**Background**

Survey firms and water authorities measure river flow and depth from small boats. On fast, shallow or dirty water they'd rather keep people ashore. We want a battery-powered uncrewed survey boat for our catalogue, about 1.2 m long, to be sold ready for the customer's instruments. We expect to sell 300 a year.

**Goals**

- Survey at 2 m/s for two hours, with short sprints at 5 m/s.
- Hold a heading at rest and at low speed.
- Carry 30 kg, batteries included.
- Weigh at most 32 kg with batteries and standard instruments, so that two people can carry it.
- Draw at most 150 mm in that trim.
- Let one person take out the current profiler by hand, without tools.
- Stay afloat when flooded, with batteries and standard instruments aboard.

**Constraints**

- For transport, at most 1,350 x 850 x 450 mm with the rod and whip antennas off.
- Customers own 18.5 V chargers. Drive power is 1,400 W peak at the shafts, from that voltage.
- Current profiler: 3.5 kg, 220 mm long, 190 mm head, 132 mm mounting face with four M6 threads. It looks straight down into undisturbed water.
- Echo sounder: 1.1 kg, 80 mm face, also looking down.
- The heading receiver needs its two antennas at least 0.7 m apart.
- Rivers, lakes and weed; rough landings on stones. Dry spaces to IP65.
- One switch cuts all propulsion.
- Hull structure, without drives, electronics and fittings: at most €900 a boat, with tooling paid off on the first year's boats.
- We have a machining, fabrication and assembly works with an electronics bench. Laminators, foundries, plastics and rubber firms, sheet-metal shops and finishers supply us.

## Design

## What the river asks

Three cases size the boat:

- **Thrust.** Each of two drives may put 700 W into its shaft. That gives about 130 N of pull from each at standstill.
- **Carrying.** At 32 kg, two people lift 157 N each. With the full 30 kg aboard the boat comes to 44.5 kg, or 218 N each. With half as much again for a jerk, I size a side handle for 330 N.
- **A sudden stop.** Hitting a stone counts as 10 g on the batteries, the heaviest loose items aboard.

## One hull, with a well through it

| Choice | Taken | Also weighed | Why it loses |
|---|---|---|---|
| Hull form | one hull, 462 mm wide at the rail, with small floats under deck wings | two slim hulls within 850 mm | two dry spaces to seal, and the profiler hangs bare between them |
| Profiler | open well amidships | bracket over the side | 3.5 kg x 9.81 x 0.35 m = 12 N m of heel, and stones reach the head |
| Steering | two thrusters | one motor and a rudder | a rudder turns nothing at rest |
| Shells | vacuum formed | hand laminate | about 20 h at €45 uses up the €900 (estimate) |
| Shells | vacuum formed | injection moulded | six moulds at about €100,000 put €2,000 on each of the first 300 boats (estimate) |

The thrusters stand 280 mm apart, so one alone turns the boat with 130 N x 0.14 m = 18 N m. The float keels are at about 110 mm, close to the waterline, so they meet the water after little heel.

The heading antennas sit on the two hatches, 802 mm apart. One 4 kg drive pack lies ahead of the well and one behind. The 1.5 kg electronics pack goes forward, against the weight of the thrusters.

## Keeping the well out of the boat

The well is a 254 x 2 mm tube. The profiler's 190 mm head passes the 240 mm openings with 25 mm a side, and its face stops about 3 mm above the keel line.

Formed shells vary in depth, so the tube mustn't set the deck's height. It stands on a level shoulder in the bottom and ends 2 mm below the deck's face, inside a collar. Adhesive fills 2.5 mm at the foot and 1.5 mm a side at the collar.

The profiler hangs from a 3 mm plate on four studs with wing nuts. One stud is off the square, so the plate fits one way only. Two membrane vents let air out, so that water rises over the profiler's face.

## Thrusters in tunnels

| | Needs | Has |
|---|---|---|
| Survey, 2 m/s | about 0.2 N m | 0.45 N m continuous |
| Sprint, 5 m/s | about 0.7 N m at 6,000 rpm | 0.95 N m peak |
| Front bearing, 698 | 130 N of thrust | about 0.23 kN along the shaft, a quarter of its static rating |
| 3 mm drive pin | 0.95 N m / 8 mm = 119 N a side, 17 MPa in shear | about 300 MPa |

The motor drives the propeller directly, with no reducer. Its stator is bonded into a 48 mm aluminium pod that the river cools. The 81 mm propeller turns in a duct. A guard with gaps of about 8.5 mm is meant to stop weed and still leaves 4,050 mm² of inlet for the nozzle's 3,420 mm².

Thrust acts 52 mm below the tunnel roof: 130 N x 52 mm = 6.8 N m. Over bolts 48 mm apart that is 141 N on a pair. The formed sheet thins to about 1.4 mm there, so a 2 mm saddle over each tunnel and a 5 mm aluminium seat spread the load into the walls.

## Holding the packs in a crash

The fore tray carries 5.5 kg. At 10 g that is 540 N, or 90 N of shear on each of six screws. The overturning moment is about 38 N m. Over the 118 mm between end screws it adds 160 N on each of two.

Two fore-and-aft webs take this into the bottom, braced by cross frames. The aft tray's webs span from a bulkhead to a frame bonded to both tunnel walls, which keeps most of the load off the flat bottom. Its screws stand only 68 mm apart, so there the pull is higher: 392 N x 77.5 mm / 68 mm / 2 = about 220 N on each of two. What a 2.9 mm tapping screw holds in the edge of a 6 mm ABS web isn't shown yet; a pull-out test has to settle it.

## Hatches that seal by a stop

Each hatch has a hollow rubber seal 10 mm high, squeezed by 3 mm. Two star knobs pull it down until posts under the hatch meet the coaming, so the posts set the squeeze and not the user's wrist. Undone, the knobs stay in the hatch. A lanyard stops the hatch at 95 degrees, and friction hinges hold it open there.

## What each piece is made of

| Pieces | Material | Process | What it asks of the shape |
|---|---|---|---|
| Hull, deck, floats, hatches, tunnel saddles | ASA | vacuum formed, routed or sawn | draft, round corners, 2.2 mm wall (saddles 2 mm) |
| Well tube, hatch posts | ASA tube | sawn; posts counterbored | square ends |
| Bulkheads, webs, frames, hatch beam, collar, sounder ring, power panel | ABS sheet | routed; webs drilled, collar chamfered | flat pieces, bonded |
| Trays, controller and module plates, backing plates, lanyard anchors, thruster seats, well plates | aluminium 5052 | laser cut, some bent or tapped | one thickness a piece |
| Pods and caps; struts | aluminium 6061 | turned; milled | hard anodised |
| Duct spiders | aluminium 6061 | laser cut, tapped | flat |
| Controller housing; its lid; rangefinder horn | aluminium 6061 | milled; laser cut; turned | rounded inside corners in the housing |
| Shafts | stainless 316 | turned, ground | ground bearing journals |
| Weed guards, knob nuts | stainless 316 | laser cut; nuts tapped | flat |
| Link bar | copper | laser cut | flat |
| Autopilot board | FR4 | etched, populated | flat |
| Propellers and ducts | PA6-GF30 | injection moulded | draft from the parting |
| Nozzles | ASA | injection moulded | parted at the flange |
| Gaskets | EPDM sheet or sponge | laser cut | flat |

Small moulds pay where large ones don't: 600 ducts and 600 nozzles a year share one mould each.

## Power, and the leads that carry it

Two 18.5 V, 40 Ah packs feed the drives. Each has an 80 A fuse and an ideal diode, so neither charges the other. A 150 A contactor, worked by the main switch, cuts both drives. Each motor draws 46 A at peak through a 60 A speed controller.

The diodes also stop braking current from returning to the packs. A brake chopper burns it instead, from 23 V.

The forward drive pack's leads run down the port side of the well; the electronics' supply and the forward instruments' leads run down the starboard side. They pass the bulkheads through grommets centred 186 mm up, above the waterline. Slack loops cross the hinges. Packs, motors, speed controllers, camera, antennas and connectors are bought.

## Building and mending it

1. Bond the tube into the hull, and fit the sounder.
2. Bond in bulkheads, webs, saddles and seats; pour the foam.
3. Fit trays, struts, speed controllers and thrusters while the hull is open.
4. Lower the deck over the tube, bond it and fill the collar.
5. Add floats, rail, handles, controller, packs, profiler and hatches.

A thruster comes off with two screws from below, once its three motor leads are unplugged inside and freed from their gland.

## Against the brief

| Target | Verdict |
|---|---|
| 1,350 x 850 x 450 mm | Met: 1,220 x 749 x 398 mm, over nozzles, rail and camera dome |
| 32 kg | To be weighed. The budget is 24.85 kg; the estimate with formed shells is about 28.6 kg |
| 30 kg payload | To be tested afloat |
| 150 mm draft | To be tested; estimate 100 to 120 mm |
| Two hours at 2 m/s | To be tested. 0.2 N m at about 3,200 rpm is 67 W a shaft; the packs hold 1,480 Wh |
| 5 m/s sprint | To be tested |
| Heading at rest | To be tested; 18 N m from one thruster |
| 18.5 V, 1,400 W | Met: two 700 W motors |
| Antennas 0.7 m apart | Met: 802 mm |
| Profiler looks down into undisturbed water | It fits, with 25 mm a side; the flow under it is to be tested |
| Sounder looks down | Met: its face is flush with the bottom, ahead of the well |
| Weed and rough landings | To be tested |
| Profiler out by hand | Met: two knobs, one cable plug and four wing nuts |
| Afloat when flooded | To be tested; it displaces about 32 litres against 28.6 kg |
| IP65 | To be tested |
| One switch | Met: it opens the contactor that feeds both speed controllers |
| €900 structure | Not costed. Formed shells, sawn pipe and flat bonded frames serve it, but must be priced before release, with tooling spread over 300 boats |

The trade-offs, and what they leave open:

- A sprint runs above the motors' continuous torque, so the speed controllers end it after a while. How long it lasts has to be timed, and the buyer asked how long it must; a longer sprint needs motors with more continuous torque.
- Formed ASA costs weight. With the full 30 kg aboard the boat comes to 28.6 kg - 14.1 kg of packs, profiler and sounder + 30 kg = 44.5 kg, or 218 N on each side handle. Such a boat is one for four people, with the bow and stern handles too, but two will still lift it by the sides. Handles sized for the 32 kg boat alone, at 157 N x 1.5 = 235 N, would be 95 N short with a jerk, so they are sized for 330 N. Each cap then takes 165 N at its outer edge, which puts 165 N x 34 mm x 23.5 mm / (10.5² + 23.5²) mm² = about 200 N on its outer screw; an M4 stainless screw bears over 1.5 kN. The aluminium strip under both caps spreads the pull round about 320 mm of deck: 0.7 MPa in shear, even at 1.4 mm thick. The sums leave out how the deck's bond peels at the rail, so before release the side handles and their fastening must be pull-tested at 330 N each.
- Flooded with more than about 3 kg of dense extra load, it would sink. The brief asks it to float with batteries and standard instruments only; to float fully laden too, it would need about a litre more foam for each further kilogram.
- The ducts reach 18 mm below the keel, so they touch the stones first. No skid guards them in the model yet; they need one, or a sum and a drop test to show that they bear a rough landing.

design.py (build123d, millimetres) builds the pieces and their assembly, and ends with product, the parts list, where each made piece names the folder of its shop programs. Part 1 of 4:

FILE: design.py
"""Uncrewed survey boat, 1.2 m. Bow toward -y, port toward +x; the ducts stand on z = 0."""
import math
from bisect import bisect
from functools import cache

from build123d import *


WALL = 2.2
KEEL_Z, RAIL_Z, DECK_Z, PLINTH_Z = 18, 185, 214, 238
FLANGE_TOP = RAIL_Z + WALL
RAIL_H, RAIL_W, RAIL_BACK = 14, 15, 4  # the rail's fine ribs are left out
# Plans are the port half, bow to stern, as corners (x, y, radius)
FOREBODY = [(64, -600, 132), (151, -496, 390), (222, -301, 980), (247, -85, 1700)]
BODY_PLAN = [*FOREBODY, (250, 600, 45)]
RAIL_PLAN = [*FOREBODY, (248, 62, 50), (358, 228, 50), (376, 425, 45), (288, 515, 50), (252, 600, 25)]
# Table of offsets. A station: y at the rail, its rake in degrees, half breadth at the rail, the keel's z, then x and z of the
# flat's edge, inner chine, two shoulders of the hollow, outer keel and outer chine
TUNNEL_ROOF = 98  # aft, each hollow deepens into a thruster tunnel
STATIONS = [(-581, 9, 7, 142, 2, 142.5, 2.8, 142.7, 3.4, 142.8, 4, 143, 4.6, 143.1, 6.6, 143.5),
            (-573, 9, 20, 133, 6, 136, 8, 137, 9.5, 137.7, 11, 138.4, 12.5, 139, 18, 141.5),
            (-550, 8, 48, 115, 12, 123, 18, 126.5, 22, 129, 26, 131.3, 30, 133.3, 43, 139),
            (-510, 6, 87, 88, 15, 99, 30, 108.5, 42, 116, 54, 123, 65, 127.5, 82, 132),
            (-450, 4, 132, 56, 16, 66, 45, 85, 65, 97, 87, 109, 107, 118, 126, 123),
            (-380, 2, 166, 33, 16, 41, 60, 65, 84, 79, 111, 92, 137, 102, 160, 107),
            (-290, 0, 195, 19, 17, 25, 74, 48, 104, 63, 137, 76, 164, 83, 188, 87),
            (-190, 0, 215, KEEL_Z, 24, KEEL_Z, 85, 34, 118, 50, 155, 63, 183, 69, 207, 71),
            (-130, 0, 222, KEEL_Z, 60, KEEL_Z, 92, 26, 123, 43, 160, 59, 188, 63, 212, 64),
            (-70, 0, 227, KEEL_Z, 72, KEEL_Z, 98, 20, 128, 37, 165, 55, 193, 58, 217, 58),
            (60, 0, 230, KEEL_Z, 90, KEEL_Z, 128, KEEL_Z, 148, 36, 175, 52, 197, 53, 221, 51),
            (180, 0, 231, KEEL_Z, 72, KEEL_Z, 120, KEEL_Z, 140, 42, 177, 55, 198, 49, 222, 46),
            (290, 0, 231, KEEL_Z, 52, KEEL_Z, 90, KEEL_Z, 104, 72, 187, 76, 198, 47, 222, 46),
            (354, -1, 231, KEEL_Z, 45, KEEL_Z, 80, KEEL_Z, 87, TUNNEL_ROOF, 193, TUNNEL_ROOF, 198, 48, 222, 48),
            (582, -4, 231, KEEL_Z, 45, KEEL_Z, 80, KEEL_Z, 87, TUNNEL_ROOF, 193, TUNNEL_ROOF, 198, 54, 222, 54)]
BLENDS = [(0.25, 0.25), (0.12, 0.3), (0.25, 0.11), (0.4, 0.25), (0.27, 0.36), (0.22, 0.35), (0.1, 0.02)]  # share of its two sides that a corner takes
HULL_R, TRANSOM_R, EDGE_R = 9, 8, 7  # the least radii that the hot sheet follows
HULL_SECTIONS = 40
FLOAT_PLAN = [(294, 156, 7.5), (338, 246, 40), (350, 402, 30), (310, 452, 14), (282, 452, 10), (282, 245, 120)]
FLOAT_DRAFT = (10, 12, 12, 12, 3, 3)  # each side's, in degrees
FLOAT_KEEL, FLOAT_DEADRISE, FLOAT_LIP = (288, 108), 39, 4
WING_PAD_Z = 202
SLOPE_IN = (18, 52)  # foot and brow of the deck's slope, inside the rail
PLINTH_PLAN = [(105, -111, 40), (182, -42, 40), (182, 580, 30)]
PLINTH_IN, PLINTH_RAKE = 15, 2.4

# ---- Hatches
HATCH_DRAFT, HATCH_GAP, HATCH_OPEN = 10, 2, 95
MAIN_PLAN = [(94, -88, 22), (160, -30, 30), (160, 502, 22)]
MAIN_SHOULDER_Z, MAIN_TOP_Z, MAIN_CHAMFER = 283, 301, 25
FORE_PLAN = [(60, -495, 14), (116, -425, 20), (148, -290, 280), (148, -175, 18)]
FORE_SHOULDER_Z, FORE_TOP_Z, FORE_CHAMFER = 246, 257, 26
RECESS_PLAN, RECESS_Z = [(0, 328, 52), (152, 520, 12)], 296
MAIN_KNOB, FORE_KNOB, KNOB_LAND_D = (118, 228, MAIN_TOP_Z), (84, -405, 259), 28
CAMERA_Y, GNSS_AFT_Y, GNSS_FORE = 288, 422, (-380, 271)
NOSE_FACE_Y, NOSE_Z, NOSE_R, NOSE_LEAN = -482, 276, 25, 3
COAMING_H = 12
AFT_COAMING = [(141, 209, 16), (141, 484, 16)]
AFT_OPENING = [(124, 246, 18), (124, 468, 18)]
FORE_COAMING, FORE_COAMING_IN = [*((x, y, 60) for x, y, _ in FORE_PLAN[:2]), *FORE_PLAN[2:]], 18
FORE_OPENING = [(82, -388, 25), (112, -300, 100), (118, -204, 15)]
POOL_Y, POOL_BORE, POOL_D, POOL_WALL = 70, 240, 254, 2
UPSTAND_Z, UPSTAND_DRAFT, UPSTAND_R, UPSTAND_FOOT_R = 39, 1.5, 4, 3  # the bottom is drawn up inside the tube
SHOULDER_H, SHOULDER_D, SHOULDER_RAMP = 1.2, 256, 15  # a level step in the bottom, on which the tube stands
TUBE_FOOT, TUBE_TOP = KEEL_Z + WALL + SHOULDER_H, PLINTH_Z - 2  # it stops short of the deck's face by more than the hull's depth strays
FOOT_GAP, FOOT_LAP, COLLAR_GAP = 2.5, 14, 1.5  # a side, filled with adhesive; pipe and formed shell stray by 0.9 together
WHIP_AT, ROD_AT, SOCKET_Z, SOCKET_LAND_D = (164, -120), (193, 524), 217, 42
BOW_CAP_AT = 0.2  # share of the rail's second arc
AXIS_X, AXIS_Z = 140, 46  # the propeller shafts
SIDES = (1, -1)

# ---- Fittings
CLEAR = {3: 3.4, 4: 4.5, 5: 5.5, 6: 6.6}  # clearance holes
SINK = {3: 6.72, 4: 8.96}  # heads of ISO 10642 screws
PILOT_HOLE, STUD_HOLE, LEAD_HOLE, M12_HOLE, SWITCH_HOLE = 2.3, 8, 16, 12.2, 19.2
POOL_HOLE = POOL_D + 2 * COLLAR_GAP  # in deck and collar
SIDE_HANDLE_Y, STERN_HANDLE_Z = 94, 213  # the side handles are abreast of the centre of mass
EYE_Y, EYE_RING, EYE_COLLAR, EYE_SHANK, EYE_WASHER = 480, (22, 5), (14, 6), 13, (25, 1.5)  # towing eyes; the ring's outside and its stock
CAP_SPREAD, CAP_PITCH, CAP_SIZE = 96, 13, (34, 26, 5)
STRAP_W, STRAP_T = 22, 1.5
GRIP_LENGTH, GRIP_W, GRIP_T, GRIP_R, GRIP_RIBS, GRIP_PITCH = 126, 25, 12, 180, 9, 9.6
BOW_GRIP, LOOP_GRIP = (-584, 206), (-24, 33)  # y and z in the boat; down the slope and off it
HINGES = {"main": (58, 28, 19), "fore": (44, 23, 15)}  # width, leaf length, screw line from the pin
MAIN_HINGE_X, FORE_HINGE_X, LEAF_T, LEAF_PITCH, HINGE_PIN = 88, 70, 7, 26, 5
BACKING_T, HANDLE_BACKING, HANDLE_STRIP, STRIP_WINDOW = 6, (50, 27), (136, 32), (70, 22)
SOCKET_FLANGE, SOCKET_PITCH, SOCKET_HOLE, SOCKET_BACKING = 25.4, 18.2, 13, 33  # N-type four-hole flange socket
GNSS_D, GNSS_PCD, CAMERA_PCD = 88, 76, 90
NOSE_LENGTH, RANGER_HOLE, RANGER_THREAD, RANGER_PITCH, RANGER_FLOOR, HORN_D, HORN_LENGTH = 34, 35, 30, 1.5, 8, 45, 16
SWITCH_AT, VENT_AT, PROFILER_SOCKET = (-122, 208), (122, 208), (-60, 227)
SOUNDER_Y, SOUNDER_D, SOUNDER_HOLE, SOUNDER_PCD = -117, 80, 80.4, 96  # in clean water ahead of the pool
DOME_R, DOME_Z, CAMERA_PAN = 39, 56, -18
ROD_TOPS = (266, 481)
KNOB_STUDS = {"main": 63, "fore": 45}
HATCH_LEVELS = {"main": (PLINTH_Z + COAMING_H, MAIN_TOP_Z - WALL), "fore": (DECK_Z + COAMING_H, FORE_TOP_Z - WALL)}  # coaming's top, hatch's underside
POST_D, POST_GAP = 15, 0.3  # a knob draws its post this far onto the coaming, and so sets the seal's squeeze
KNOB_TRAVEL, KNOB_CLIP, CLIP_ROOM = 10, (5, 11, 0.7), (12, 12.5)  # undone, a knob hangs in its hatch by an E-clip (groove, outside, thickness)
LANYARDS = {"main": (101, 228, 256, 0), "fore": (97, -375, -290, 257)}  # x, y of the deck's eye, y of the hatch's eye, turn of the anchors
LANYARD_W, ANCHOR_SIZE, ANCHOR_OFFSET = 10, (44, 12), 15
CLIPS_AT, CLIP_DROP = {"main": (-50, 428, RECESS_Z - WALL), "fore": (-98, -262, FORE_TOP_Z - WALL)}, 12  # the cables hang clear of the hatch
BEDDING = 0.2  # a line of sealant
HATCH_SEATS = {"main": (MAIN_PLAN, PLINTH_Z), "fore": (FORE_PLAN, DECK_Z)}
HATCH_SEAL, SEAL_IN, SEAL_SQUEEZE = (9, 10), 9, 3  # width and free height; its middle, inside the rim; twice what two formed faces stray
RIM_IN, RIM_H = 15, HATCH_SEAL[1] - SEAL_SQUEEZE  # a hatch's frame: its inner edge, and its underside above the deck
BEAM_Y, BEAM_OPENING = 236, (286, 270, 18)  # the beam behind the main hatch's posts: width, z and radius of its arch
PAD_FREE, PAD_T, WASHER_FREE, WASHER_T = 3, 2.25, 2, 1.7  # sponge gaskets and the knobs' sealing washers, free and squeezed
WASHER_D = 22

# ---- Thrusters, along their shafts from the front of the pod
POD_Y, POD_D, POD_LENGTH, POD_BORE, POD_FLAT = 376, 48, 122, 36, 22
CHAMBER, BULKHEAD_END, STATOR_LENGTH, STATOR_LEDGE, END_WINDING = 24, 55, 40, 34, 4
LEAD_ROOM = 7  # a ring of room between winding and bulkhead: the leads run round in it to their holes, however the stator is turned
STATOR_AT = BULKHEAD_END + LEAD_ROOM + END_WINDING
BEARING_D, BEARING_W, BEARING_RELIEF, END_FLOAT = 19, 6, 16, 0.3  # 698: it passes the stator's bore, so the rotor goes in and out with both bearings on
CAP_PCD, CAP_SEAT, CAP_COUNTERBORE, NOSE_CAP, NOSE_SPIGOT, NOSE_HOLLOW = 42, 4, 7, 31, 10, (28, 20)
TAIL_SPIGOT, TAIL_LENGTH, TAIL_END_D, TAIL_HOLLOW, TAIL_PILOT, SEAL_D, SEAL_W, SHAFT_HOLE = 9, 30.5, 30, (28, 8), (14, 5), 16, 5, 9
SPIGOT_D, O_GROOVE = 35.95, (32.8, 4, 2.7)  # root, distance from the shoulder, width: for a 32 x 2 ring
PHASE_R, PHASE_HOLE, PHASE_ANGLES, LEAD_U, LEAD_BORE = 14.3, 4.2, (210, 235, 305), 17, 9
# A pod is screwed up to its strut from below, and set in line by the spigot round its leads and by a dowel
STRUT_SCREWS, STRUT_SEAT, STRUT_SPIGOT, STRUT_RING = (31, 42), (9, -18), (12, 4), (16, 1.15)  # the seat's diameter and height; the others' diameter and depth
DOWEL_U, DOWEL, DOWEL_PRESS, DOWEL_SLIP = 50, (4, 12), (3.98, 7), (4.05, 6)
FLAT_SPAN, STRUT_BOLTS, STRUT_FLANGE, STRUT_NOSE, STRUT_TAIL = (6, 57), (30, 48), (42, 62, 8), 9, 5
SEAT_T, SEAT_TAIL, BOLT_SEAL_T = 5, 44, 1  # the seat runs on aft, to spread thrust and the weight on the duct ashore
STRUT_Y, LEAD_Y, GASKET_T, GLAND_HOLE = POD_Y + STRUT_SCREWS[0], POD_Y + LEAD_U, 1, 17
PHASE_D, GLAND_INSERT, STRAND_R = 3.4, (12, 10, 20), 2.4  # the insert's diameter, foot and top
SHAFT_D, ROTOR_SEAT, JOURNAL_D = 7.97, 10, 8.005
CAP_TAP, STRUT_TAP, HUB_TAP = (8, 10), (12, 15), (7.5, 9.5)  # depth of thread and of tap drill
SPIDER_T, ARM_W, ARM_ROOT_R, ARM_PAD, GUARD_SCREW_R, DUCT_SCREW_R, GUARD_T = 8, 5, 3.5, 8, 11.5, 37, 1.5
TAIL_END = POD_LENGTH + TAIL_LENGTH
SPIDER_AT = TAIL_END + GUARD_T
GUARD_RINGS, GUARD_BAR = (24, 34), 1.5  # leaves gaps of about 8.5 mm, and 4050 mm2 of inlet to the nozzle's 3420
DUCT_LENGTH, DUCT_BORE, DUCT_D, DUCT_MOUTH, DUCT_LUG, DUCT_EAR = 54, (83, 85), (90, 92), (87, 5, 8), (49.5, 7, 11), 5  # the mouth's diameter, length and radius
NOZZLE_LENGTH, NOZZLE_MOUTH, NOZZLE_WALL = 36, 66, 3
HUB_AT, HUB_LENGTH, HUB_D, HUB_BORE, PIN_D, PIN_HOLE, PIN_LENGTH = 165, 24, 16, 8.05, 3, 2.98, 16
PIN_U, THREAD_AT, SHAFT_END = HUB_AT + 2, HUB_AT + HUB_LENGTH - 1, 200
PROP_D, PROP_PITCH, BLADES = 81, 60, 3  # each takes about 0.2 N m at the 2 m/s of a survey, and 0.7 N m at 6000 rpm in a sprint at 5 m/s
# A blade's sections from inside the hub to the tip: radius, leading and trailing edge in degrees, thickness
BLADE = [(5, -40, 40, 3.6), (11, -41, 42, 3.8), (18, -41, 43, 3.2), (24, -38, 43, 2.8), (29, -34, 42, 2.4), (34, -26, 38, 1.9), (38, -14, 30, 1.4), (39.9, -1, 18, 1)]
BLADE_CAMBER, BLADE_LAND = 0.25, 0.7  # as a share of the thickness; the trailing edge, as fine as filled nylon fills
PARTING_SPAN = 92  # degrees for which the mould parts along each blade; the ramps between lean 14 degrees from the pull at the hub, and more outward
NOSE_TIP_R, NOSE_FLANK_R, THREAD_RELIEF = 15, 30, (4.6, 2)
TAIL_BEARING_AT, FRONT_BEARING_AT = POD_LENGTH + TAIL_HOLLOW[1], BULKHEAD_END - BEARING_W
STRUT_H = TUNNEL_ROOF - GASKET_T - AXIS_Z - POD_FLAT
GASKET_FREE = 1.2  # sheet rubber, squeezed to GASKET_T

# ---- Inside the hull
FLOOR_Z, FRAME_T, GLUE_LINE = KEEL_Z + WALL, 3, 0.1  # frames are dry-fitted and dressed to the shell; the adhesive's fillets are left out
# The sheet thins to about 1.4 in the tunnels. A doubler over each, centred on the strut's aft bolts, takes the thruster's loads down into both walls
DOUBLER_T, DOUBLER_LENGTH, DOUBLER_FOOT, DOUBLER_Y = 2, 140, 63, STRUT_Y + STRUT_BOLTS[1] / 2
SEAT_Z = TUNNEL_ROOF + WALL + GLUE_LINE + DOUBLER_T
BULKHEAD_T, POOL_OUT = 2, POOL_D / 2 + 1
BULKHEAD_Y = {"fore": POOL_Y - POOL_OUT - BULKHEAD_T, "aft": POOL_Y + POOL_OUT}
GROMMET_AT, GROMMET_HOLE, GROMMET_BORE = (165, 186), 28, 22
COLLAR_W, COLLAR_T, COLLAR_LEAD = 7, 8, 2
# Closed-cell foam, poured between the bulkheads and behind dams at bow and stern: from y, to y, its top. Swamped, the boat displaces 32 litres and floats
CORES = {"Bow": (-600, -365, 180), "Midship": (BULKHEAD_Y["fore"] + BULKHEAD_T, BULKHEAD_Y["aft"], 140), "Stern": (486, 600, 160)}
DRIVE_PACK, SMALL_PACK = (170, 85, 140), (170, 50, 88)
FORE_PACK_Y, AFT_PACK_Y, FORE_TRAY_Z, AFT_TRAY_Z = -252, 293, 82, 78
SMALL_PACK_Y, FORE_TRAY_Y = FORE_PACK_Y - (DRIVE_PACK[1] + SMALL_PACK[1]) / 2, FORE_PACK_Y - SMALL_PACK[1] / 2
TRAY_T, TRAY_H, TRAY_PLAY, TRAY_RELIEF, DRAIN_SLOT, BEND_R = 1.5, 22, 2, 3, (112, 56), 2
TRAY_SCREW_PITCH, TRAY_SCREW_HOLE, PILOT_DEPTH, FOOT_H, FOOT_IN = 68, 3.2, 9.5, 6, 8
FLOOR_Y, BEARER_X, BEARER_T, BEARER_Y = (-340, -222), 64, 6, (BULKHEAD_Y["aft"] + BULKHEAD_T, 335)
BEARER_TOE, BEARER_KNEE, LIMBER_R, FLOOR_DIP = 24, 247, 10, (100, 28)
FORE_BEARER_Y, FORE_SCREWS_Y, BEARER_BED, STRAP_WAY = (-346, -212), (-340, -286, -222), 0.5, STRAP_W + 8
AFT_PLATE, AFT_PLATE_WINDOW, AFT_PLATE_Z, AFT_PLATE_T, AFT_PLATE_FOOT = (132, 126), (96, 86), 60, 1.5, 16
ESC_SIZE, ESC_AT, ESC_PITCH = (34, 60, 28), (99, 402), 72  # on a shelf of each thruster's seat, under the hatchway
CHOPPER_SIZE, CHOPPER_Y, CHOPPER_PITCH, CHOPPER_EAR = (26, 40, 24), 462, 36, 3.5  # on the port seat's tail, which leads its heat to the water
TAP_FUSE, SUPPLY_FUSE = (5, 14), (10, 38)  # diameter and length; in the leads, hard by the packs' plugs
PANEL_SIZE, PANEL_AT = (124, 104, 6), (150, 114)
DIODE_X, STUD_ROW, STUD_Z, CONTACTOR_X, MINUS_AT, LINK_SIZE = (-46, -20), 15, 14, 28, (-33, 42), (15, 3)
FUSE_SIZE, FUSE_LEADS, FUSE_AT = (16, 42, 30), 30, (33, 4)  # on each tray's port flange: ahead of the pack's middle, and above the tray's underside
BOX_SIZE, BOX_Y, BOX_WALL, BOX_FLOOR, BOX_LEDGE, BOX_R = (150, 100, 62), 402, 3, 2, 10, 9
BOX_CORNER, BOX_BOSS, BOX_LUG, BOX_BOLTS, LID_T = 11, 5, (12, 4), (100, 112), 4
LID_TAP, LEDGE_TAP = (7, 9), (6, 7.5)
BOARD_SIZE, BOARD_R, BOARD_HOLES, BOARD_HOLE, SPACER = (128, 78, 1.6), 7, (114, 64), 3.2, 12
MODULE_PLATE_T, MODULE_Y, MODULES = 1.5, -8, {"gnss": (-27, 71, 42), "radio": (36, 52, 42)}  # x, length, width
PORT_ROWS, PORT_PITCH, HEADER_Y, HEADER_PITCH, COAX_Y, COAX_X = (34, 15), 19, 28, 15, -8, (-44, -12, 15, 28, 41, 54)
PLUG_H, ELBOW_AT = 48, (36, 27)  # where the lead leaves a straight M12 plug, and an angled one
# The ports stand in two rows, 27 apart; a plug that could do harm in another port is coded so that it doesn't fit there
PORTS = {"rangefinder": "M12", "supply": "Supply", "sounder": "M12", "profiler": "M12", "camera": "Camera", "switch": "Switch", "drives": "Drives"}
PORT_AT = {name: ((k - len(PORTS) // 2) * PORT_PITCH, PORT_ROWS[k % 2]) for k, name in enumerate(PORTS)}
HEADER_X = {name: (k - len(PORTS) // 2) * HEADER_PITCH for k, name in enumerate(PORTS)}
MODULE_HEADER_Y, JACK_Y = 19, -18
PORT_LOOP, COAX_LOOP = (-28, 9), (37, 6)  # each pigtail lies in a loop over the modules: y of its turn, and its bends' radius
COAX_THREAD, COAX_PITCH = 6.35, 0.706  # SMA, 1/4-36
PACK_PLUG, PLUG_SIZE, PIN_LEVELS = (55, 17), (22, 11, 11), (3.5, 8.3)  # heights of its power and signal pins
CLINCH_HOLE, MODULE_H = 5.4, 8
LINK_STUDS = (*DIODE_X, CONTACTOR_X - 10)
SOUNDER_RING, SOUNDER_BOSS = (110, 4), 6  # a doubler bonded inside the bottom; the bosses that bear on it and so set the gasket's squeeze
SOUNDER_SEAT = WALL + GLUE_LINE + SOUNDER_RING[1]
POOL_PLATE, POOL_PLATE_CORNER, POOL_PLATE_T, POOL_FLANGE_T, POOL_STUDS, STUD_SEAT = 270, 45, 3, 2, 198, 5.95
POOL_VENTS = (80, -60, 0)  # their membranes let the air out, so that the water rises over the profiler's face, and let no water by
STUD_KEY, SCREW_KEY = 6, 12  # one stud is shifted and one of the profiler's screws turned by so much, so that it fits one way round only
PROFILER_D, PROFILER_HEAD, PROFILER_PCD, PROFILER_LENGTH = 132, (190, 40), 100, 220


# ================================================================ Outlines and forms
def sin(degrees):
    return math.sin(math.radians(degrees))


def cos(degrees):
    return math.cos(math.radians(degrees))


def tan(degrees):
    return math.tan(math.radians(degrees))


def both(half):
    """A whole plan, anticlockwise, from its port half."""
    return [*half, *[(-x, y, r) for x, y, r in reversed(half) if x]]


def outline(plan, inset=0.0, wall=0.0, least=5.0):
    """Lines and tangent arcs round a plan whose sides are set in by inset, and by wall more (one number, or one a side)."""
    count = len(plan)
    inset, wall = (v if isinstance(v, list) else [v] * count for v in (inset, wall))
    points = [Vector(x, y) for x, y, _ in plan]
    ways = [(points[(k + 1) % count] - points[k]).normalized() for k in range(count)]
    arcs = []
    for k, (point, (_, _, radius)) in enumerate(zip(points, plan)):
        before, after = ways[k - 1], ways[k]
        sine = before.cross(after).Z
        corner = point + (after * (inset[k - 1] + wall[k - 1]) - before * (inset[k] + wall[k])) / sine
        hand = math.copysign(1, sine)
        radius = max(radius - hand * (inset[k - 1] + inset[k]) / 2, min(radius, least)) - hand * (wall[k - 1] + wall[k]) / 2
        half = math.atan2(abs(sine), before.dot(after)) / 2
        crown = corner + (after - before).normalized() * radius * (1 / math.cos(half) - 1)
        arcs.append((corner - before * radius * math.tan(half), crown, corner + after * radius * math.tan(half)))
    return Wire([edge for k, arc in enumerate(arcs)
                 for edge in (Edge.make_three_point_arc(*arc), Edge.make_line(arc[2], arcs[(k + 1) % count][0]))])


def level_edges(shape, z):
    return [e for e in shape.edges() if all(abs(e.position_at(t).Z - z) < 0.01 for t in (0, 0.5, 1))]


def mound(plan, levels, wall=0.0, rake=None):
    """A drafted form on a plan, through levels (inset, z, edge radius) from its foot to its crown, upward or downward.
    With wall it is the room under a skin that thick. rake multiplies each side's inset."""
    way = math.copysign(1, levels[-1][1] - levels[0][1])
    slopes = [(b[0] - a[0]) / abs(b[1] - a[1]) for a, b in zip(levels, levels[1:])]
    rake, wires, heights = rake or [1] * len(plan), [], []
    for k, (inset, z, _) in enumerate(levels):
        slope = slopes[max(k - 1, 0)]
        if k == 0:
            rise = -1 if wall > 0 else 0
        elif k == len(slopes):
            rise = -wall
        else:
            rise = wall * (math.hypot(1, slopes[k]) - math.hypot(1, slope)) / (slope - slopes[k])
        more = [wall * math.hypot(1, slope * f) + rise * slope * f for f in rake]
        heights.append(z + way * rise)
        wires.append(outline(plan, [inset * f for f in rake], more, least=10).moved(Location((0, 0, heights[-1]))))
    with BuildPart() as form:
        add(Solid.make_loft(wires, ruled=True))
        for z, (_, _, radius) in zip(heights, levels):
            if radius:
                fillet(level_edges(form.part, z), radius - wall)
    return form.part


def cone(at, diameter, height, draft, wall, radius):
    """A round land with its crown at a point, and its foot height below."""
    crown = diameter / 2 - wall * (1 - sin(draft)) / cos(draft)
    foot = crown + (height - wall) * tan(draft)
    with BuildPart() as form:
        with BuildSketch(Plane.XZ) as section:
            Polygon((0, -height), (foot, -height), (crown, -wall), (0, -wall), align=None)
            fillet(section.vertices().sort_by_distance((crown, -wall, 0))[0], radius - wall)
        revolve(axis=Axis.Z)
    return form.part.moved(Location(at))


def arch(x, y, top, half, radius, depth, draft, lean=0.0):
    """An upright section across the boat: a round-shouldered roof at top, and drafted sides that reach depth below it."""
    side = half - radius * (1 - tan(draft) - tan(45 - draft / 2)) - radius * tan(draft)
    with BuildSketch() as section:
        Polygon((-side - depth * tan(draft), -depth), (side + depth * tan(draft), -depth), (side, 0), (-side, 0), align=None)
        fillet(section.vertices().group_by(Axis.Y)[-1], radius)
    return (Plane((x, y, top), (1, 0, 0), (0, -cos(lean), sin(lean))) * section.face()).outer_wire()


def station(y):
    """The bottom's sizes at y, on fair curves through the stations."""
    ys = [row[0] for row in STATIONS]
    rates = [[(v - u) / (b[0] - a[0]) for u, v in zip(a, b)] for a, b in zip(STATIONS, STATIONS[1:])]
    slopes = [rates[0], *([2 * p * q / (p + q) if p * q > 0 else 0 for p, q in zip(a, b)] for a, b in zip(rates, rates[1:])), rates[-1]]
    k = min(max(bisect(ys, y) - 1, 0), len(ys) - 2)
    step = ys[k + 1] - ys[k]
    t = (y - ys[k]) / step
    return [(1 + 2 * t) * (1 - t) ** 2 * a + t * (1 - t) ** 2 * step * p + t * t * (3 - 2 * t) * b + t * t * (t - 1) * step * q
            for a, b, p, q in zip(STATIONS[k], STATIONS[k + 1], slopes[k], slopes[k + 1])]


def hull_corners(y):
    """A station's corners from the keel up to the port rail, with one more to starboard of the keel."""
    _, rake, breadth, keel, *pairs = station(y)
    corners = [(-pairs[0], pairs[1]), (0, keel), *zip(pairs[::2], pairs[1::2]), (breadth, RAIL_Z)]
    return [Vector(x, y + (RAIL_Z - z) * tan(rake), z) for x, z in corners]


def blend(start, corner, end):
    """A round between two lines."""
    turn = max(math.radians((corner - start).get_angle(end - corner)), 0.01)
    pull = 4 / 3 * math.tan(turn / 4) / math.tan(turn / 2)
    return Edge.make_bezier(start, start + (corner - start) * pull, end + (corner - end) * pull, end)


def hull_section(y, wall, aft=0.0, bevel=0.0):
    """The blended section at station y: wall inside the skin at a plane that lies aft of the station, and bevel further in."""
    corners, ahead = hull_corners(y), Vector(0, cos(station(y)[1]), sin(station(y)[1]))
    drift = [b - a for a, b in zip(hull_corners(y - 0.5), hull_corners(y + 0.5))]
    ways = [(b - a).normalized() for a, b in zip(corners, corners[1:])]
    normals = [way.cross(a + b).normalized() for way, a, b in zip(ways, drift, drift[1:])]
    square = [normal.dot(way.cross(ahead)) for normal, way in zip(normals, ways)]
    depths = [(wall - aft * normal.dot(ahead)) / share + bevel for normal, share in zip(normals, square)]
    points, reaches = [], []
    for k, (before, after) in enumerate(zip(ways, ways[1:]), 1):
        half, depth = math.atan2(-before.cross(after).dot(ahead), before.dot(after)) / 2, (depths[k - 1] + depths[k]) / 2
        skew = (before + after) * (depths[k] - depths[k - 1]) * -math.sin(2 * half) / (2 * math.cos(half) ** 2 * (math.sin(2 * half) ** 2 + 0.1)) / 2
        points.append(corners[k] + ahead * aft + (before + after).cross(ahead) * depth / (2 * math.cos(half) ** 2) + skew)
        least = HULL_R * abs(math.tan(half)) * min(square[k - 1], square[k])
        sides = [(corners[n] - corners[k]).length for n in (k - 1, k + 1)]
        reaches.append([max(max(share * side, min(least, 0.46 * side)) - depth * math.tan(half), 0.15) for share, side in zip(BLENDS[k - 1], sides)])
    top = corners[-1] + ahead * aft + ways[-1].cross(ahead) * depths[-1]
    top += ways[-1] * (RAIL_Z + (1 if wall else -1) - top.Z) / ways[-1].Z
    points = [Vector(-points[1].X, points[1].Y, points[1].Z), *points, top]
    blends = []
    for k, reach in enumerate(reaches, 1):
        start, end = (points[k] + (points[n] - points[k]).normalized() * min(r, 0.49 * (points[n] - points[k]).length) for n, r in zip((k - 1, k + 1), reach))
        blends.append((start, points[k], end))
    port = [Edge.make_line(blends[0][2], blends[1][0])]
    for corner, following in zip(blends[1:], [*blends[2:], [top]]):
        port += [blend(*corner), Edge.make_line(corner[2], following[0])]
    return Wire([blend(*blends[0]), *port, Edge.make_line(top, (-top.X, top.Y, top.Z)), *[e.mirror(Plane.YZ) for e in reversed(port)]])


@cache
def hull_form(wall):
    """The hull as a solid; with wall, the room inside it. The sections crowd toward the stem, and round off at the transom."""
    stem, end, radius = STATIONS[0][0], STATIONS[-1][0] - TRANSOM_R, TRANSOM_R - wall
    shares = [k / (HULL_SECTIONS - 1) for k in range(HULL_SECTIONS)]
    body = [hull_section(stem + (end - stem) * t * (1 - 0.9 * (1 - t) ** 5), wall, wall * (1 - t)) for t in shares]
    stern = [body[-1], *(hull_section(end, wall, radius * sin(a), radius * (1 - cos(a))) for a in (20, 40, 60, 80))]
    return Solid(Shell([Face(body[0]), *Shell.make_loft(body).faces(), *Shell.make_loft(stern).faces(), Face(stern[-1])])).fix()


# ================================================================ Places
def slope_plane(x, y, turn):
    """On the deck's slope inside the point x, y of the rail, whose heading there is turn: X along the rail, Z out of the slope."""
    foot, brow = SLOPE_IN
    along, inboard = Vector(cos(turn), sin(turn)), Vector(-sin(turn), cos(turn))
    normal = along.cross(inboard * (brow - foot) + Vector(0, 0, DECK_Z - FLANGE_TOP)).normalized()
    middle = Vector(x, y, (DECK_Z + FLANGE_TOP) / 2) + inboard * (foot + brow) / 2
    return Plane(middle, along, normal)


def bow_slope(side):
    """The seat of a bow handle's cap."""
    arc = outline(both(BODY_PLAN)).edges().sort_by_distance((*FOREBODY[1][:2], 0))[0]
    point, way = arc @ BOW_CAP_AT, arc % BOW_CAP_AT
    return slope_plane(side * point.X, point.Y, side * math.degrees(math.atan2(way.Y, way.X)))


def side_slope(side, y=SIDE_HANDLE_Y):
    """The seat of a side handle, or of a towing eye."""
    (x0, y0, _), (x1, y1, _) = BODY_PLAN[-2:]
    return slope_plane(side * (x0 + (x1 - x0) * (y - y0) / (y1 - y0)), y, side * math.degrees(math.atan2(y1 - y0, x1 - x0)))


def eye_seats():
    return [side_slope(side, EYE_Y).location for side in SIDES]


def stern_slope(x, z):
    run, rise = PLINTH_IN * PLINTH_RAKE, PLINTH_Z - RAIL_Z - 1
    return Plane((x, PLINTH_PLAN[-1][1] - run * (z - RAIL_Z - 1) / rise, z), (-1, 0, 0), (0, rise, run))


def nose_face():
    return Plane((0, NOSE_FACE_Y, NOSE_Z), (1, 0, 0), (0, -cos(NOSE_LEAN), sin(NOSE_LEAN)))


def cap_seats():
    """Where the eight handle caps lie: X along the strap."""
    middles = [*(side_slope(side) for side in SIDES), stern_slope(0, STERN_HANDLE_Z)]
    return [*(bow_slope(side).location for side in SIDES), *(m.location * Pos(side * CAP_SPREAD / 2, 0, 0) for m in middles for side in SIDES)]


def hinge_axes(hatch):
    """The two hinges of a hatch: X along the pin, Y aft over the deck."""
    (plan, floor), x = HATCH_SEATS[hatch], MAIN_HINGE_X if hatch == "main" else FORE_HINGE_X
    y = plan[-1][1] - (LEAF_T - HATCH_GAP) * tan(HATCH_DRAFT) + (LEAF_T + BEDDING) / cos(HATCH_DRAFT)
    return [Pos(side * x, y, floor + LEAF_T) for side in SIDES]


def leaf_seats(hatch, moving):
    """Where the leaves lie, midway between their screws, with Z out of the shell."""
    turn = Rot(90 + HATCH_DRAFT, 0, 0) * Rot(0, 180, 0) if moving else Location()
    return [axis * turn * Pos(0, HINGES[hatch][2], -LEAF_T - BEDDING * moving) for axis in hinge_axes(hatch)]


def lanyard_anchors(hatch):
    """The faces that a lanyard's eyes lie on, the deck's and then the hatch's, with Z out of the face."""
    (x, on_deck, on_hatch, turn), (low, high) = LANYARDS[hatch], HATCH_LEVELS[hatch]
    return [Pos(x, on_deck, low + GLUE_LINE + BACKING_T) * Rot(0, 0, turn), Pos(x, on_hatch, high - BACKING_T) * Rot(0, 0, turn) * Rot(180, 0, 0)]


def lanyard_length(hatch):
    """From eye to eye, with the hatch wide open."""
    fixed, moving = ((face * Pos(0, 0, STRAP_T / 2)).position - hinge_axes(hatch)[0].position for face in lanyard_anchors(hatch))
    return (moving.rotate(Axis.X, -HATCH_OPEN) - fixed).length


def knob_posts(hatch):
    """Height of a post's foot, and of its head under the hatch."""
    return HATCH_LEVELS[hatch][0] + POST_GAP, (MAIN_KNOB if hatch == "main" else FORE_KNOB)[2] - WALL


def pair(seats, pitch):
    return [seat * Pos(side * pitch / 2, 0, 0) for seat in seats for side in SIDES]


def ring_of(radius, count, start=0.0):
    return [Pos(radius * cos(start + 360 * k / count), radius * sin(start + 360 * k / count)) for k in range(count)]


def square_of(length, width):
    return [Pos(a * length / 2, b * width / 2) for a in SIDES for b in SIDES]


def mirrored(x, y, z):
    return [Pos(side * x, y, z) for side in SIDES]


def pool_studs():
    keyed, *plain = square_of(POOL_STUDS, POOL_STUDS)
    return [keyed * Pos(STUD_KEY, -STUD_KEY), *plain]


def profiler_screws():
    return [*ring_of(PROFILER_PCD / 2, 1, 45 + SCREW_KEY), *ring_of(PROFILER_PCD / 2, 4, 45)[1:]]


def socket_seats():
    return [*mirrored(*WHIP_AT, SOCKET_Z), *mirrored(*ROD_AT, SOCKET_Z)]


def gnss_holes(seat):
    return [(seat, LEAD_HOLE), *((seat * p, CLEAR[4]) for p in ring_of(GNSS_PCD / 2, 4, 45))]


def hull_holes():
    """Each hole as its place on the outer skin, with Z out of the skin, and its diameter."""
    down = Rot(180, 0, 0)
    roofs = [p * down for p in mirrored(AXIS_X, STRUT_Y, TUNNEL_ROOF)]
    sounder = Pos(0, SOUNDER_Y, KEEL_Z) * down
    return [*((roof * p, CLEAR[5]) for roof in roofs for p in square_of(*STRUT_BOLTS)),
            *((p * down, GLAND_HOLE) for p in mirrored(AXIS_X, LEAD_Y, TUNNEL_ROOF)),
            *((sounder * p, CLEAR[3]) for p in sounder_screws())]


def deck_holes():
    return [*((p, CLEAR[4]) for p in pair(cap_seats(), CAP_PITCH)), *((p, CLEAR[5]) for p in eye_seats()),
            *((p, CLEAR[4]) for hatch in HINGES for p in pair(leaf_seats(hatch, False), LEAF_PITCH)),
            *((seat, SOCKET_HOLE) for seat in socket_seats()),
            *((seat * p, CLEAR[3]) for seat in socket_seats() for p in square_of(SOCKET_PITCH, SOCKET_PITCH)),
            *((p, STUD_HOLE) for p in (*mirrored(*MAIN_KNOB[:2], PLINTH_Z + COAMING_H), *mirrored(*FORE_KNOB[:2], DECK_Z + COAMING_H))),
            (Pos(*PROFILER_SOCKET, PLINTH_Z + COAMING_H), M12_HOLE),
            (stern_slope(*SWITCH_AT).location, SWITCH_HOLE), (stern_slope(*VENT_AT).location, M12_HOLE)]


def main_hatch_holes():
    camera = Pos(0, CAMERA_Y, MAIN_TOP_Z)
    return [*((p, CLEAR[4]) for p in pair(leaf_seats("main", True), LEAF_PITCH)), *((p, STUD_HOLE) for p in mirrored(*MAIN_KNOB)),
            (camera, LEAD_HOLE), *((camera * p, CLEAR[4]) for p in ring_of(CAMERA_PCD / 2, 3, 90)), *gnss_holes(Pos(0, GNSS_AFT_Y, RECESS_Z))]


def fore_hatch_holes():
    return [*((p, CLEAR[4]) for p in pair(leaf_seats("fore", True), LEAF_PITCH)), *((p, STUD_HOLE) for p in mirrored(*FORE_KNOB)),
            (nose_face().location, RANGER_HOLE), *gnss_holes(Pos(0, *GNSS_FORE))]


def pierce(holes):
    """Cutters for holes through a shell."""
    return [Solid.make_cylinder(d / 2, WALL + 2, Plane(place).offset(-WALL - 1)) for place, d in holes]


# ================================================================ Shells
def flange_outline():
    return outline(both(RAIL_PLAN), RAIL_BACK)


def pool_cup(wall):
    """The hollow that is drawn into the bottom for the pool, grown by wall. Its floor is routed out, and leaves the upstand on its shoulder."""
    under, base = WALL - wall, KEEL_Z - 1
    seat, brow = POOL_D / 2 - POOL_WALL - FOOT_GAP - under, (SHOULDER_D / 2 - under * tan(SHOULDER_RAMP / 2), TUBE_FOOT - under)
    foot, top = ((seat - (z - TUBE_FOOT) * tan(UPSTAND_DRAFT), z) for z in (brow[1], UPSTAND_Z + wall))
    with BuildPart() as cup:
        with BuildSketch(Plane.XZ) as section:
            Polygon((0, base), (brow[0] + (brow[1] - base) / tan(SHOULDER_RAMP), base), brow, foot, top, (0, top[1]), align=None)
            for corner, radius in ((brow, UPSTAND_R - under), (foot, UPSTAND_FOOT_R + under), (top, UPSTAND_R - under)):
                fillet(section.vertices().sort_by_distance((*corner, 0))[0], radius)
        revolve(axis=Axis.Z)
    return cup.part.moved(Location((0, POOL_Y, 0)))


@cache
def hull_room():
    with BuildPart() as room:
        add(hull_form(WALL))
        add(pool_cup(WALL), mode=Mode.SUBTRACT)
    return room.part


@cache
def make_hull():
    with BuildPart() as hull:
        add(hull_form(0))
        add(pool_cup(0), mode=Mode.SUBTRACT)
        extrude(Face(flange_outline()).moved(Location((0, 0, RAIL_Z - WALL))), WALL)
        add(hull_room(), mode=Mode.SUBTRACT)
        with BuildSketch(Plane.XY.offset(KEEL_Z - 1)):
            with Locations((0, POOL_Y)):
                Circle(POOL_BORE / 2)
            with Locations((0, SOUNDER_Y)):
                Circle(SOUNDER_HOLE / 2)
        extrude(amount=UPSTAND_Z, mode=Mode.SUBTRACT)
        add(pierce(hull_holes()), mode=Mode.SUBTRACT)
        add([Solid.make_cone(SINK[3] / 2, 1.5, SINK[3] / 2 - 1.5, Plane(Pos(0, SOUNDER_Y, KEEL_Z) * p)) for p in sounder_screws()], mode=Mode.SUBTRACT)
    return hull.part


def float_plan(side):
    return FLOAT_PLAN if side > 0 else [(-x, y, r) for x, y, r in reversed(FLOAT_PLAN)]


@cache
def deck_form(wall):
    """All that stands above the deck's flange, as a solid; with wall, the room under it."""
    foot, brow = SLOPE_IN
    sunk = RAIL_Z + 1 if not wall else RAIL_Z - 1
    below = (FLANGE_TOP - sunk) * (brow - foot) / (DECK_Z - FLANGE_TOP)
    plinth = both(PLINTH_PLAN)
    with BuildPart() as form:
        add(mound(both(BODY_PLAN), [(foot - below, sunk, 0), (brow, DECK_Z, 12)], wall))
        add(mound(plinth, [(0, RAIL_Z + 1, 0), (PLINTH_IN, PLINTH_Z, EDGE_R)], wall, [PLINTH_RAKE if k == len(PLINTH_PLAN) - 1 else 1 for k in range(len(plinth))]))
        add(mound(both(AFT_COAMING), [(-1, PLINTH_Z - 6, 0), (2, PLINTH_Z + COAMING_H, EDGE_R)], wall))
        add(mound(both(FORE_COAMING), [(FORE_COAMING_IN - 3, DECK_Z - 6, 0), (FORE_COAMING_IN, DECK_Z + COAMING_H, EDGE_R)], wall))
        for side in SIDES:
            add(mound(float_plan(side), [(-1, RAIL_Z + 1, 0), (3, WING_PAD_Z, EDGE_R)], wall))
        for seat in socket_seats():
            add(cone(seat.position, SOCKET_LAND_D, 28, 25, wall, EDGE_R))
    return form.part


@cache
def make_deck():
    with BuildPart() as deck:
        add(deck_form(0))
        extrude(Face(flange_outline()).moved(Location((0, 0, RAIL_Z))), WALL)
        add(deck_form(WALL), mode=Mode.SUBTRACT)
        with BuildSketch(Plane.XY.offset(DECK_Z + 4)):
            add([Face(outline(both(plan))) for plan in (AFT_OPENING, FORE_OPENING)])
            with Locations((0, POOL_Y)):
                Circle(POOL_HOLE / 2)
        extrude(amount=PLINTH_Z + COAMING_H - DECK_Z, mode=Mode.SUBTRACT)
        add(pierce(deck_holes()), mode=Mode.SUBTRACT)
    return deck.part


def hatch_levels(floor, shoulder, top, chamfer, below):
    lean = (shoulder - floor - HATCH_GAP) * tan(HATCH_DRAFT)
    return [(-below * tan(HATCH_DRAFT), floor + HATCH_GAP - below, 0), (lean, shoulder, 5), (lean + chamfer, top, 6)]


@cache
def main_hatch_form(wall, below=0.0):
    with BuildPart() as form:
        add(mound(both(MAIN_PLAN), hatch_levels(PLINTH_Z, MAIN_SHOULDER_Z, MAIN_TOP_Z, MAIN_CHAMFER, below), wall))
        add(mound(both(RECESS_PLAN), [(-3, MAIN_TOP_Z + 3, 0), (MAIN_TOP_Z - RECESS_Z, RECESS_Z, 0)], -wall), mode=Mode.SUBTRACT)
    return form.part


@cache
def make_main_hatch():
    with BuildPart() as hatch:
        add(main_hatch_form(0))
        add(main_hatch_form(WALL), mode=Mode.SUBTRACT)
        add(pierce(main_hatch_holes()), mode=Mode.SUBTRACT)
    return hatch.part


@cache
def fore_hatch_form(wall, below=0.0):
    face, crown = nose_face(), NOSE_R - wall
    with BuildPart() as nose:  # the rangefinder's hood
        tops = [face.from_local_coords((0, crown - drop, -back)) for drop, back in ((0, wall), (0, NOSE_LENGTH - wall / 2), (30, NOSE_LENGTH + 22 - wall / 2))]
        add(Solid.make_loft([arch(*top, NOSE_R + 0.5 - wall, NOSE_R - 1 - wall, top.Z - FORE_SHOULDER_Z + 4 + wall, 6, NOSE_LEAN) for top in tops], ruled=True))
        fillet([e for e in nose.faces().sort_by(Axis.Y)[0].edges() if e.center().Z > FORE_SHOULDER_Z], 3 - wall)
    with BuildPart() as form:
        add(mound(both(FORE_PLAN), hatch_levels(DECK_Z, FORE_SHOULDER_Z, FORE_TOP_Z, FORE_CHAMFER, below), wall))
        add(cone((0, *GNSS_FORE), GNSS_D + 2, 22, 38, wall, 4))
        add(nose.part)
        add([cone(p.position, KNOB_LAND_D, 15, 15, wall, 4) for p in mirrored(*FORE_KNOB)])
    return form.part


@cache
def make_fore_hatch():
    with BuildPart() as hatch:
        add(fore_hatch_form(0))
        add(fore_hatch_form(WALL), mode=Mode.SUBTRACT)
        add(pierce(fore_hatch_holes()), mode=Mode.SUBTRACT)
    return hatch.part


FLOAT_TOP = RAIL_Z - WALL


@cache
def float_form(wall):
    """The port float: a plumb inner face, a flared outer one and a bottom with deadrise."""
    depth = FLOAT_TOP - FLOAT_KEEL[1] + 8
    bottom = Plane((FLOAT_KEEL[0], 0, FLOAT_KEEL[1]), z_dir=(-sin(FLOAT_DEADRISE), 0, cos(FLOAT_DEADRISE)))
    with BuildPart() as form:
        add(mound(FLOAT_PLAN, [(down * tan(1), FLOAT_TOP - down, 0) for down in (0 if wall else 1, depth)], wall, FLOAT_DRAFT))
        split(bisect_by=bottom.offset(wall))
        fillet(form.faces().filter_by(bottom)[0].edges(), 3.5 - wall)
    return form.part


@cache
def make_port_float():
    with BuildPart() as shell:
        add(float_form(0))
        extrude(Face(outline(FLOAT_PLAN, -FLOAT_LIP)).moved(Location((0, 0, FLOAT_TOP - WALL))), WALL)
        add(float_form(WALL), mode=Mode.SUBTRACT)
    return shell.part


def make_starboard_float():
    return mirror(make_port_float(), Plane.YZ)


def edging(plan, z, section):
    """A profile run all round a plan; the section's X points inboard and its Y up."""
    path = outline(both(plan)).moved(Location((0, 0, z)))
    start = path.edges().filter_by(GeomType.LINE).sort_by(Axis.Y)[-1]
    with BuildPart() as strip:
        sweep(Plane(start @ 0.5, (0, -1, 0), (-1, 0, 0)) * section, path, is_frenet=False)
    return strip.part


def make_rub_rail():
    with BuildSketch() as section:
        with Locations((RAIL_H / 2, 0)):
            Circle(RAIL_H / 2)
            Rectangle(RAIL_W - RAIL_H / 2, RAIL_H, align=(Align.MIN, Align.CENTER))
        with Locations((RAIL_BACK, 0)):
            Rectangle(RAIL_W, 2 * WALL, align=(Align.MIN, Align.CENTER), mode=Mode.SUBTRACT)
    return edging(RAIL_PLAN, RAIL_Z, section.face())


# ================================================================ Standard parts
def revolved(points):
    """A solid of revolution about Z from its half section, as points (r, z)."""
    with BuildPart() as part:
        with BuildSketch(Plane.XZ):
            Polygon(*points, align=None)
        revolve(axis=Axis.Z)
    return part.part


def rod(d, z0, z1):
    return Solid.make_cylinder(d / 2, z1 - z0, Plane.XY.offset(z0))


def sleeve(bore, d, z0, z1):
    return revolved([(bore / 2, z0), (d / 2, z0), (d / 2, z1), (bore / 2, z1)])


def hexagon(flats, z0, z1):
    with BuildPart() as part:
        with BuildSketch(Plane.XY.offset(z0)):
            RegularPolygon(flats / 2, 6, major_radius=False)
        extrude(amount=z1 - z0)
    return part.part

@cache
def make_screw(standard, d, length):
    """ISO4762 cap, ISO7380 button or ISO10642 countersunk socket screw."""
    r = d / 2
    if standard == "ISO4762":
        wide, top, key = {3: 2.75, 4: 3.5, 5: 4.25, 6: 5}[d], d, {3: 2.5, 4: 3, 5: 4, 6: 5}[d]
        head = [(r, 0), (wide, 0), (wide, 0.9 * d), (wide - 0.1 * d, d)]
    elif standard == "ISO7380":
        top, key = 0.55 * d, {3: 2, 4: 2.5, 5: 3, 6: 4}[d]
        head = [(r, 0), (0.95 * d, 0), (0.95 * d, 0.08 * d), (0.82 * d, 0.28 * d), (0.62 * d, 0.45 * d), (0.42 * d, top)]
    else:
        top, key = 0, {3: 2, 4: 2.5}[d]
        head = [(r, r - SINK[d] / 2), (SINK[d] / 2, 0)]
    with BuildPart() as screw:
        add(revolved([(0, -length), (0.78 * r, -length), (r, 0.12 * d - length), *head, (0, top)]))
        add(hexagon(key, top - 0.35 * d, top), mode=Mode.SUBTRACT)
    return screw.part


@cache
def make_tapping_screw():
    with BuildPart() as screw:
        add(revolved([(0, -9.5), (0.3, -9.5), (1.45, -7.2), (1.45, 0), (2.75, 0), (2.75, 1.4), (1.8, 2.4), (0, 2.4)]))
        with Locations((0, 0, 2.4)):
            Box(3, 0.7, 2.4, mode=Mode.SUBTRACT)
            Box(0.7, 3, 2.4, mode=Mode.SUBTRACT)
    return screw.part


@cache
def make_nut(d, flats, height, collar=0.0):
    with BuildPart() as nut:
        add(hexagon(flats, 0, height))
        if collar:
            add(revolved([(0, height), (0.47 * flats, height), (0.4 * flats, height + collar), (0, height + collar)]))
        add(rod(d, 0, height + collar), mode=Mode.SUBTRACT)
    return nut.part


def make_wing_nut():
    with BuildPart() as nut:
        add(revolved([(0, 0), (6, 0), (4.8, 7.8), (0, 7.8)]))
        with BuildSketch(Plane.XZ):
            Polygon((-5, 2.8), (5, 2.8), (15, 12), (14, 15.6), (10, 15.6), (4, 7.8), (-4, 7.8), (-10, 15.6), (-14, 15.6), (-15, 12), align=None)
        extrude(amount=1.2, both=True)
        add(rod(6, 0, 16), mode=Mode.SUBTRACT)
    return nut.part


def make_dowel(d, length):
    r, lead = d / 2, d / 10
    return revolved([(0, 0), (r - lead, 0), (r, lead), (r, length - lead), (r - lead, length), (0, length)])


def make_e_clip():
    groove, outside, thick = KNOB_CLIP
    with BuildPart() as clip:
        with BuildSketch():
            Circle(outside / 2)
            Circle(groove / 2, mode=Mode.SUBTRACT)
            Rectangle(outside, 0.82 * groove, align=(Align.MIN, Align.CENTER), mode=Mode.SUBTRACT)
        extrude(amount=thick)
    return clip.part


def make_o_ring(bore, cord):
    with BuildPart() as ring:
        Torus((bore + cord) / 2, cord / 2)
    return ring.part


# ================================================================ Deck fittings
CLIP_DOWN = WASHER_T + WALL + KNOB_TRAVEL + KNOB_CLIP[2]  # from a knob's collar to the underside of its clip


def make_knob(stud):
    """Star knob with a grooved M6 stud; its collar bears on z = 0."""
    with BuildPart() as knob:
        with BuildSketch(Plane.XZ) as section:
            Polygon((0, 0), (6.5, 0), (6.5, 8), (15, 8), (15, 17), (9, 19), (0, 19), align=None)
            fillet(section.vertices().group_by(Axis.X)[-1], 2.5)
            fillet(section.vertices().sort_by_distance((6.5, 8, 0))[0], 2)
        revolve(axis=Axis.Z)
        with BuildSketch(Plane.XY.offset(7)):
            with PolarLocations(17, 7, 13):
                Circle(4.6)
        extrude(amount=13, mode=Mode.SUBTRACT)
        add(revolved([(0, -stud), (2.4, -stud), (3, 0.6 - stud), (3, 0), (0, 0)]))
        add(sleeve(KNOB_CLIP[0], 7, -CLIP_DOWN, KNOB_CLIP[2] + 0.05 - CLIP_DOWN), mode=Mode.SUBTRACT)
    return knob.part


def make_knob_washer():
    """A dished stainless washer on a ring of rubber."""
    rim, pad = WASHER_D / 2, WASHER_D / 2 - 3
    return revolved([(3, -WASHER_FREE), (pad, -WASHER_FREE), (pad, -1), (rim, -1.4), (rim, -0.6), (pad - 1, 0), (3, 0)])


def make_eye_bolt():
    """Its collar bears on z = 0, and its ring stands along X."""
    (ring, stock), (collar, high) = EYE_RING, EYE_COLLAR
    with BuildPart() as eye:
        add(revolved([(0, -EYE_SHANK), (2, -EYE_SHANK), (2.5, 0.5 - EYE_SHANK), (2.5, 0), (collar / 2, 0), (collar / 2, 2), (collar / 2 - 3, high), (0, high + 1)]))
        with Locations((0, 0, high + ring / 2 - 2)):
            Torus((ring - stock) / 2, stock / 2, rotation=(90, 0, 0))
    return eye.part


def make_knob_post(hatch):
    foot, head = knob_posts(hatch)
    with BuildPart() as post:
        add(sleeve(STUD_HOLE, POST_D, foot, head))
        add(blind_hole((0, 0, head), (0, 0, -1), *CLIP_ROOM), mode=Mode.SUBTRACT)
    return post.part


def make_lanyard(hatch):
    """Webbing, as it lies folded under the shut hatch."""
    x, *eyes, _ = LANYARDS[hatch]
    low, high = (face.position.Z for face in lanyard_anchors(hatch))
    radius = (high - low) / 2
    fold = (lanyard_length(hatch) - math.pi * (radius - STRAP_T / 2) + sum(eyes)) / 2
    with BuildPart() as lanyard:
        with BuildSketch(Plane.YZ.offset(x)):
            with Locations((fold, low + radius)):
                Circle(radius)
                Circle(radius - STRAP_T, mode=Mode.SUBTRACT)
                Rectangle(radius, 2 * radius, align=(Align.MAX, Align.CENTER), mode=Mode.SUBTRACT)
            for eye, z in zip(eyes, (low, high - STRAP_T)):
                with Locations((fold, z)):
                    Rectangle(fold - eye + LANYARD_W / 2, STRAP_T, align=(Align.MAX, Align.MIN))
        extrude(amount=LANYARD_W / 2, both=True)
        add([rod(CLEAR[4], 0, STRAP_T).moved(face) for face in lanyard_anchors(hatch)], mode=Mode.SUBTRACT)
    return lanyard.part


def make_cable_clip():
    """Hangs from its adhesive base on z = 0; the cables pass along Y."""
    with BuildPart() as clip:
        with BuildSketch():
            RectangleRounded(20, 20, 3)
        extrude(amount=-2)
        with BuildSketch(Plane.XZ):
            Rectangle(4, CLIP_DROP, align=(Align.CENTER, Align.MAX))
            with Locations((0, -CLIP_DROP)):
                RectangleRounded(15, 10, 2)
                RectangleRounded(11, 6, 1, mode=Mode.SUBTRACT)
        extrude(amount=3, both=True)
    return clip.part


def pad(d, pcd, screws, start):
    """A sponge gasket under a flange, with a hole for the lead."""
    with BuildPart() as gasket:
        with BuildSketch():
            Circle(d / 2)
            Circle(LEAD_HOLE / 2, mode=Mode.SUBTRACT)
            with Locations(ring_of(pcd / 2, screws, start)):
                Circle(CLEAR[4] / 2, mode=Mode.SUBTRACT)
        extrude(amount=-PAD_FREE)
    return gasket.part


def make_antenna_gasket():
    return pad(GNSS_D - 1, GNSS_PCD, 4, 45)


def make_camera_gasket():
    return pad(CAMERA_PCD + 24, CAMERA_PCD, 3, 90)


def make_hinge_leaf(hatch, moving):
    """A leaf, lying on z = -LEAF_T with the pin along X. The deck's leaf has the pin and the outer knuckles."""
    width, length, line = HINGES[hatch]
    with BuildPart() as leaf:
        with BuildSketch(Plane.XY.offset(-LEAF_T)) as plan:
            Rectangle(width, length, align=(Align.CENTER, Align.MIN))
            fillet(plan.vertices().group_by(Axis.Y)[-1], 5)
        extrude(amount=LEAF_T)
        Cylinder(LEAF_T - 0.5, width, rotation=(0, 90, 0))
        if moving:
            with Locations((width / 2, 0), (-width / 2, 0)):
                Box(width / 2 + 0.4, 2 * LEAF_T + 1, 3 * LEAF_T, mode=Mode.SUBTRACT)
            Cylinder(HINGE_PIN / 2 + 0.05, width, rotation=(0, 90, 0), mode=Mode.SUBTRACT)
        else:
            Box(width / 2, 2 * LEAF_T + 1, 3 * LEAF_T, mode=Mode.SUBTRACT)
            Cylinder(HINGE_PIN / 2, width, rotation=(0, 90, 0))
        with Locations((LEAF_PITCH / 2, line), (-LEAF_PITCH / 2, line)):
            CounterSinkHole(CLEAR[4] / 2, SINK[4] / 2, LEAF_T, 90)
    return leaf.part


def make_handle_cap():
    length, width, height = CAP_SIZE
    with BuildPart() as cap:
        with BuildSketch():
            RectangleRounded(length, width, 5)
        extrude(amount=height)
        chamfer(cap.edges().group_by(Axis.Z)[-1], 1.5)
        with BuildSketch(Plane.XY.offset(height)):  # a ribbed panel inside the rim
            with GridLocations(2.4, 0, 12, 1):
                Rectangle(1.2, width - 6)
            with GridLocations(CAP_PITCH, 0, 2, 1):
                Circle(4.5, mode=Mode.SUBTRACT)
        extrude(amount=-0.5, mode=Mode.SUBTRACT)
        with GridLocations(CAP_PITCH, 0, 2, 1):
            Hole(CLEAR[4] / 2)
    return cap.part


GRIP_ANGLE = math.degrees(GRIP_LENGTH / 2 / GRIP_R)


def grip():
    """The ribbed rubber grip: bowed toward +Y, its width along Z."""
    def band(width, thick, radius, angle, middle):
        with BuildPart() as part:
            with BuildSketch(Plane.XZ):
                with Locations((GRIP_R, 0)):
                    RectangleRounded(thick, width, radius)
            revolve(axis=Axis.Z, revolution_arc=angle)
        return part.part.moved(Pos(0, -GRIP_R) * Rot(0, 0, 90 + middle - angle / 2))

    step = math.degrees(GRIP_PITCH / GRIP_R)
    end = GRIP_ANGLE - step * (GRIP_RIBS + 0.6) / 2
    with BuildPart() as part:
        add(band(GRIP_W - 1.6, GRIP_T - 5, 2, 2 * GRIP_ANGLE - 1, 0))
        add([band(GRIP_W, GRIP_T, 4.5, end, side * (GRIP_ANGLE - end / 2)) for side in SIDES])
        add([band(GRIP_W, GRIP_T, 4.5, 0.55 * step, (k - (GRIP_RIBS - 1) / 2) * step) for k in range(GRIP_RIBS)])
    return part.part


def strap_end(seat, way, grip_at, pull, lift):
    """Webbing that lies under the cap at seat, leaves it toward way, and curls into the grip's +X end."""
    cap = Plane(seat * Pos(0, 0, STRAP_T / 2))
    mouth = Plane(grip_at * Pos(0, -GRIP_R) * Rot(0, 0, 1 - GRIP_ANGLE) * Pos(0, GRIP_R))
    start = cap.origin + cap.x_dir * way * (CAP_SIZE[0] / 2 + 1)
    leave, enter = start + cap.x_dir * way * pull[0], mouth.origin + mouth.x_dir * pull[1]
    path = Edge.make_bezier(start, leave, (leave + enter) / 2 + Vector(lift), enter, mouth.origin)
    first = cap.y_dir * math.copysign(1, cap.y_dir.dot(mouth.z_dir))
    sections = []
    for t in (k / 10 for k in range(11)):
        across = first + (mouth.z_dir - first) * t
        frame = Plane(path @ t, across, path % t - across * across.dot(path % t) / across.dot(across))
        sections.append(Wire.make_rect(STRAP_W - 3 * t, STRAP_T - 0.2, frame))
    with BuildPart() as strap:
        with Locations(cap):
            Box(CAP_SIZE[0] + 3, STRAP_W + 0.4, STRAP_T)
            with GridLocations(CAP_PITCH, 0, 2, 1):
                Cylinder(CLEAR[4] / 2, STRAP_T, mode=Mode.SUBTRACT)
        add(Solid.make_loft(sections))
    return strap.part


def handle(seat, way, grip_at, pull, lift=(0, 0, 0)):
    with BuildPart() as part:
        add(strap_end(seat, way, grip_at, pull, lift))
        mirror(about=Plane.YZ)
        add(grip().moved(grip_at))
    return part.part


def make_bow_handle():
    return handle(bow_slope(1).location, -1, Pos(0, *BOW_GRIP) * Rot(180, 0, 0), (16, 14))


def make_loop_handle():
    """On its slope, with Y up the slope."""
    return handle(Pos(CAP_SPREAD / 2, 0, 0), 1, Pos(0, *LOOP_GRIP) * Rot(112, 0, 0), (18, 22), (8, 30, 26))


def make_antenna_socket():
    with BuildPart() as socket:
        with BuildSketch():
            RectangleRounded(SOCKET_FLANGE, SOCKET_FLANGE, 3)
            with Locations(square_of(SOCKET_PITCH, SOCKET_PITCH)):
                Circle(1.6, mode=Mode.SUBTRACT)
        extrude(amount=2.5)
        add(revolved([(0, -14), (3, -14), (3, -9), (6.25, -9), (6.25, 0), (7, 0), (7, 8), (8, 8), (8, 17), (0, 17)]))
    return socket.part


def antenna(profile):
    """An antenna on its N plug, which screws over the socket; z = 0 is the socket's end."""
    return revolved([(0, 0), (8, 0), (8, -8), (9, -8), (9, 3), *profile])
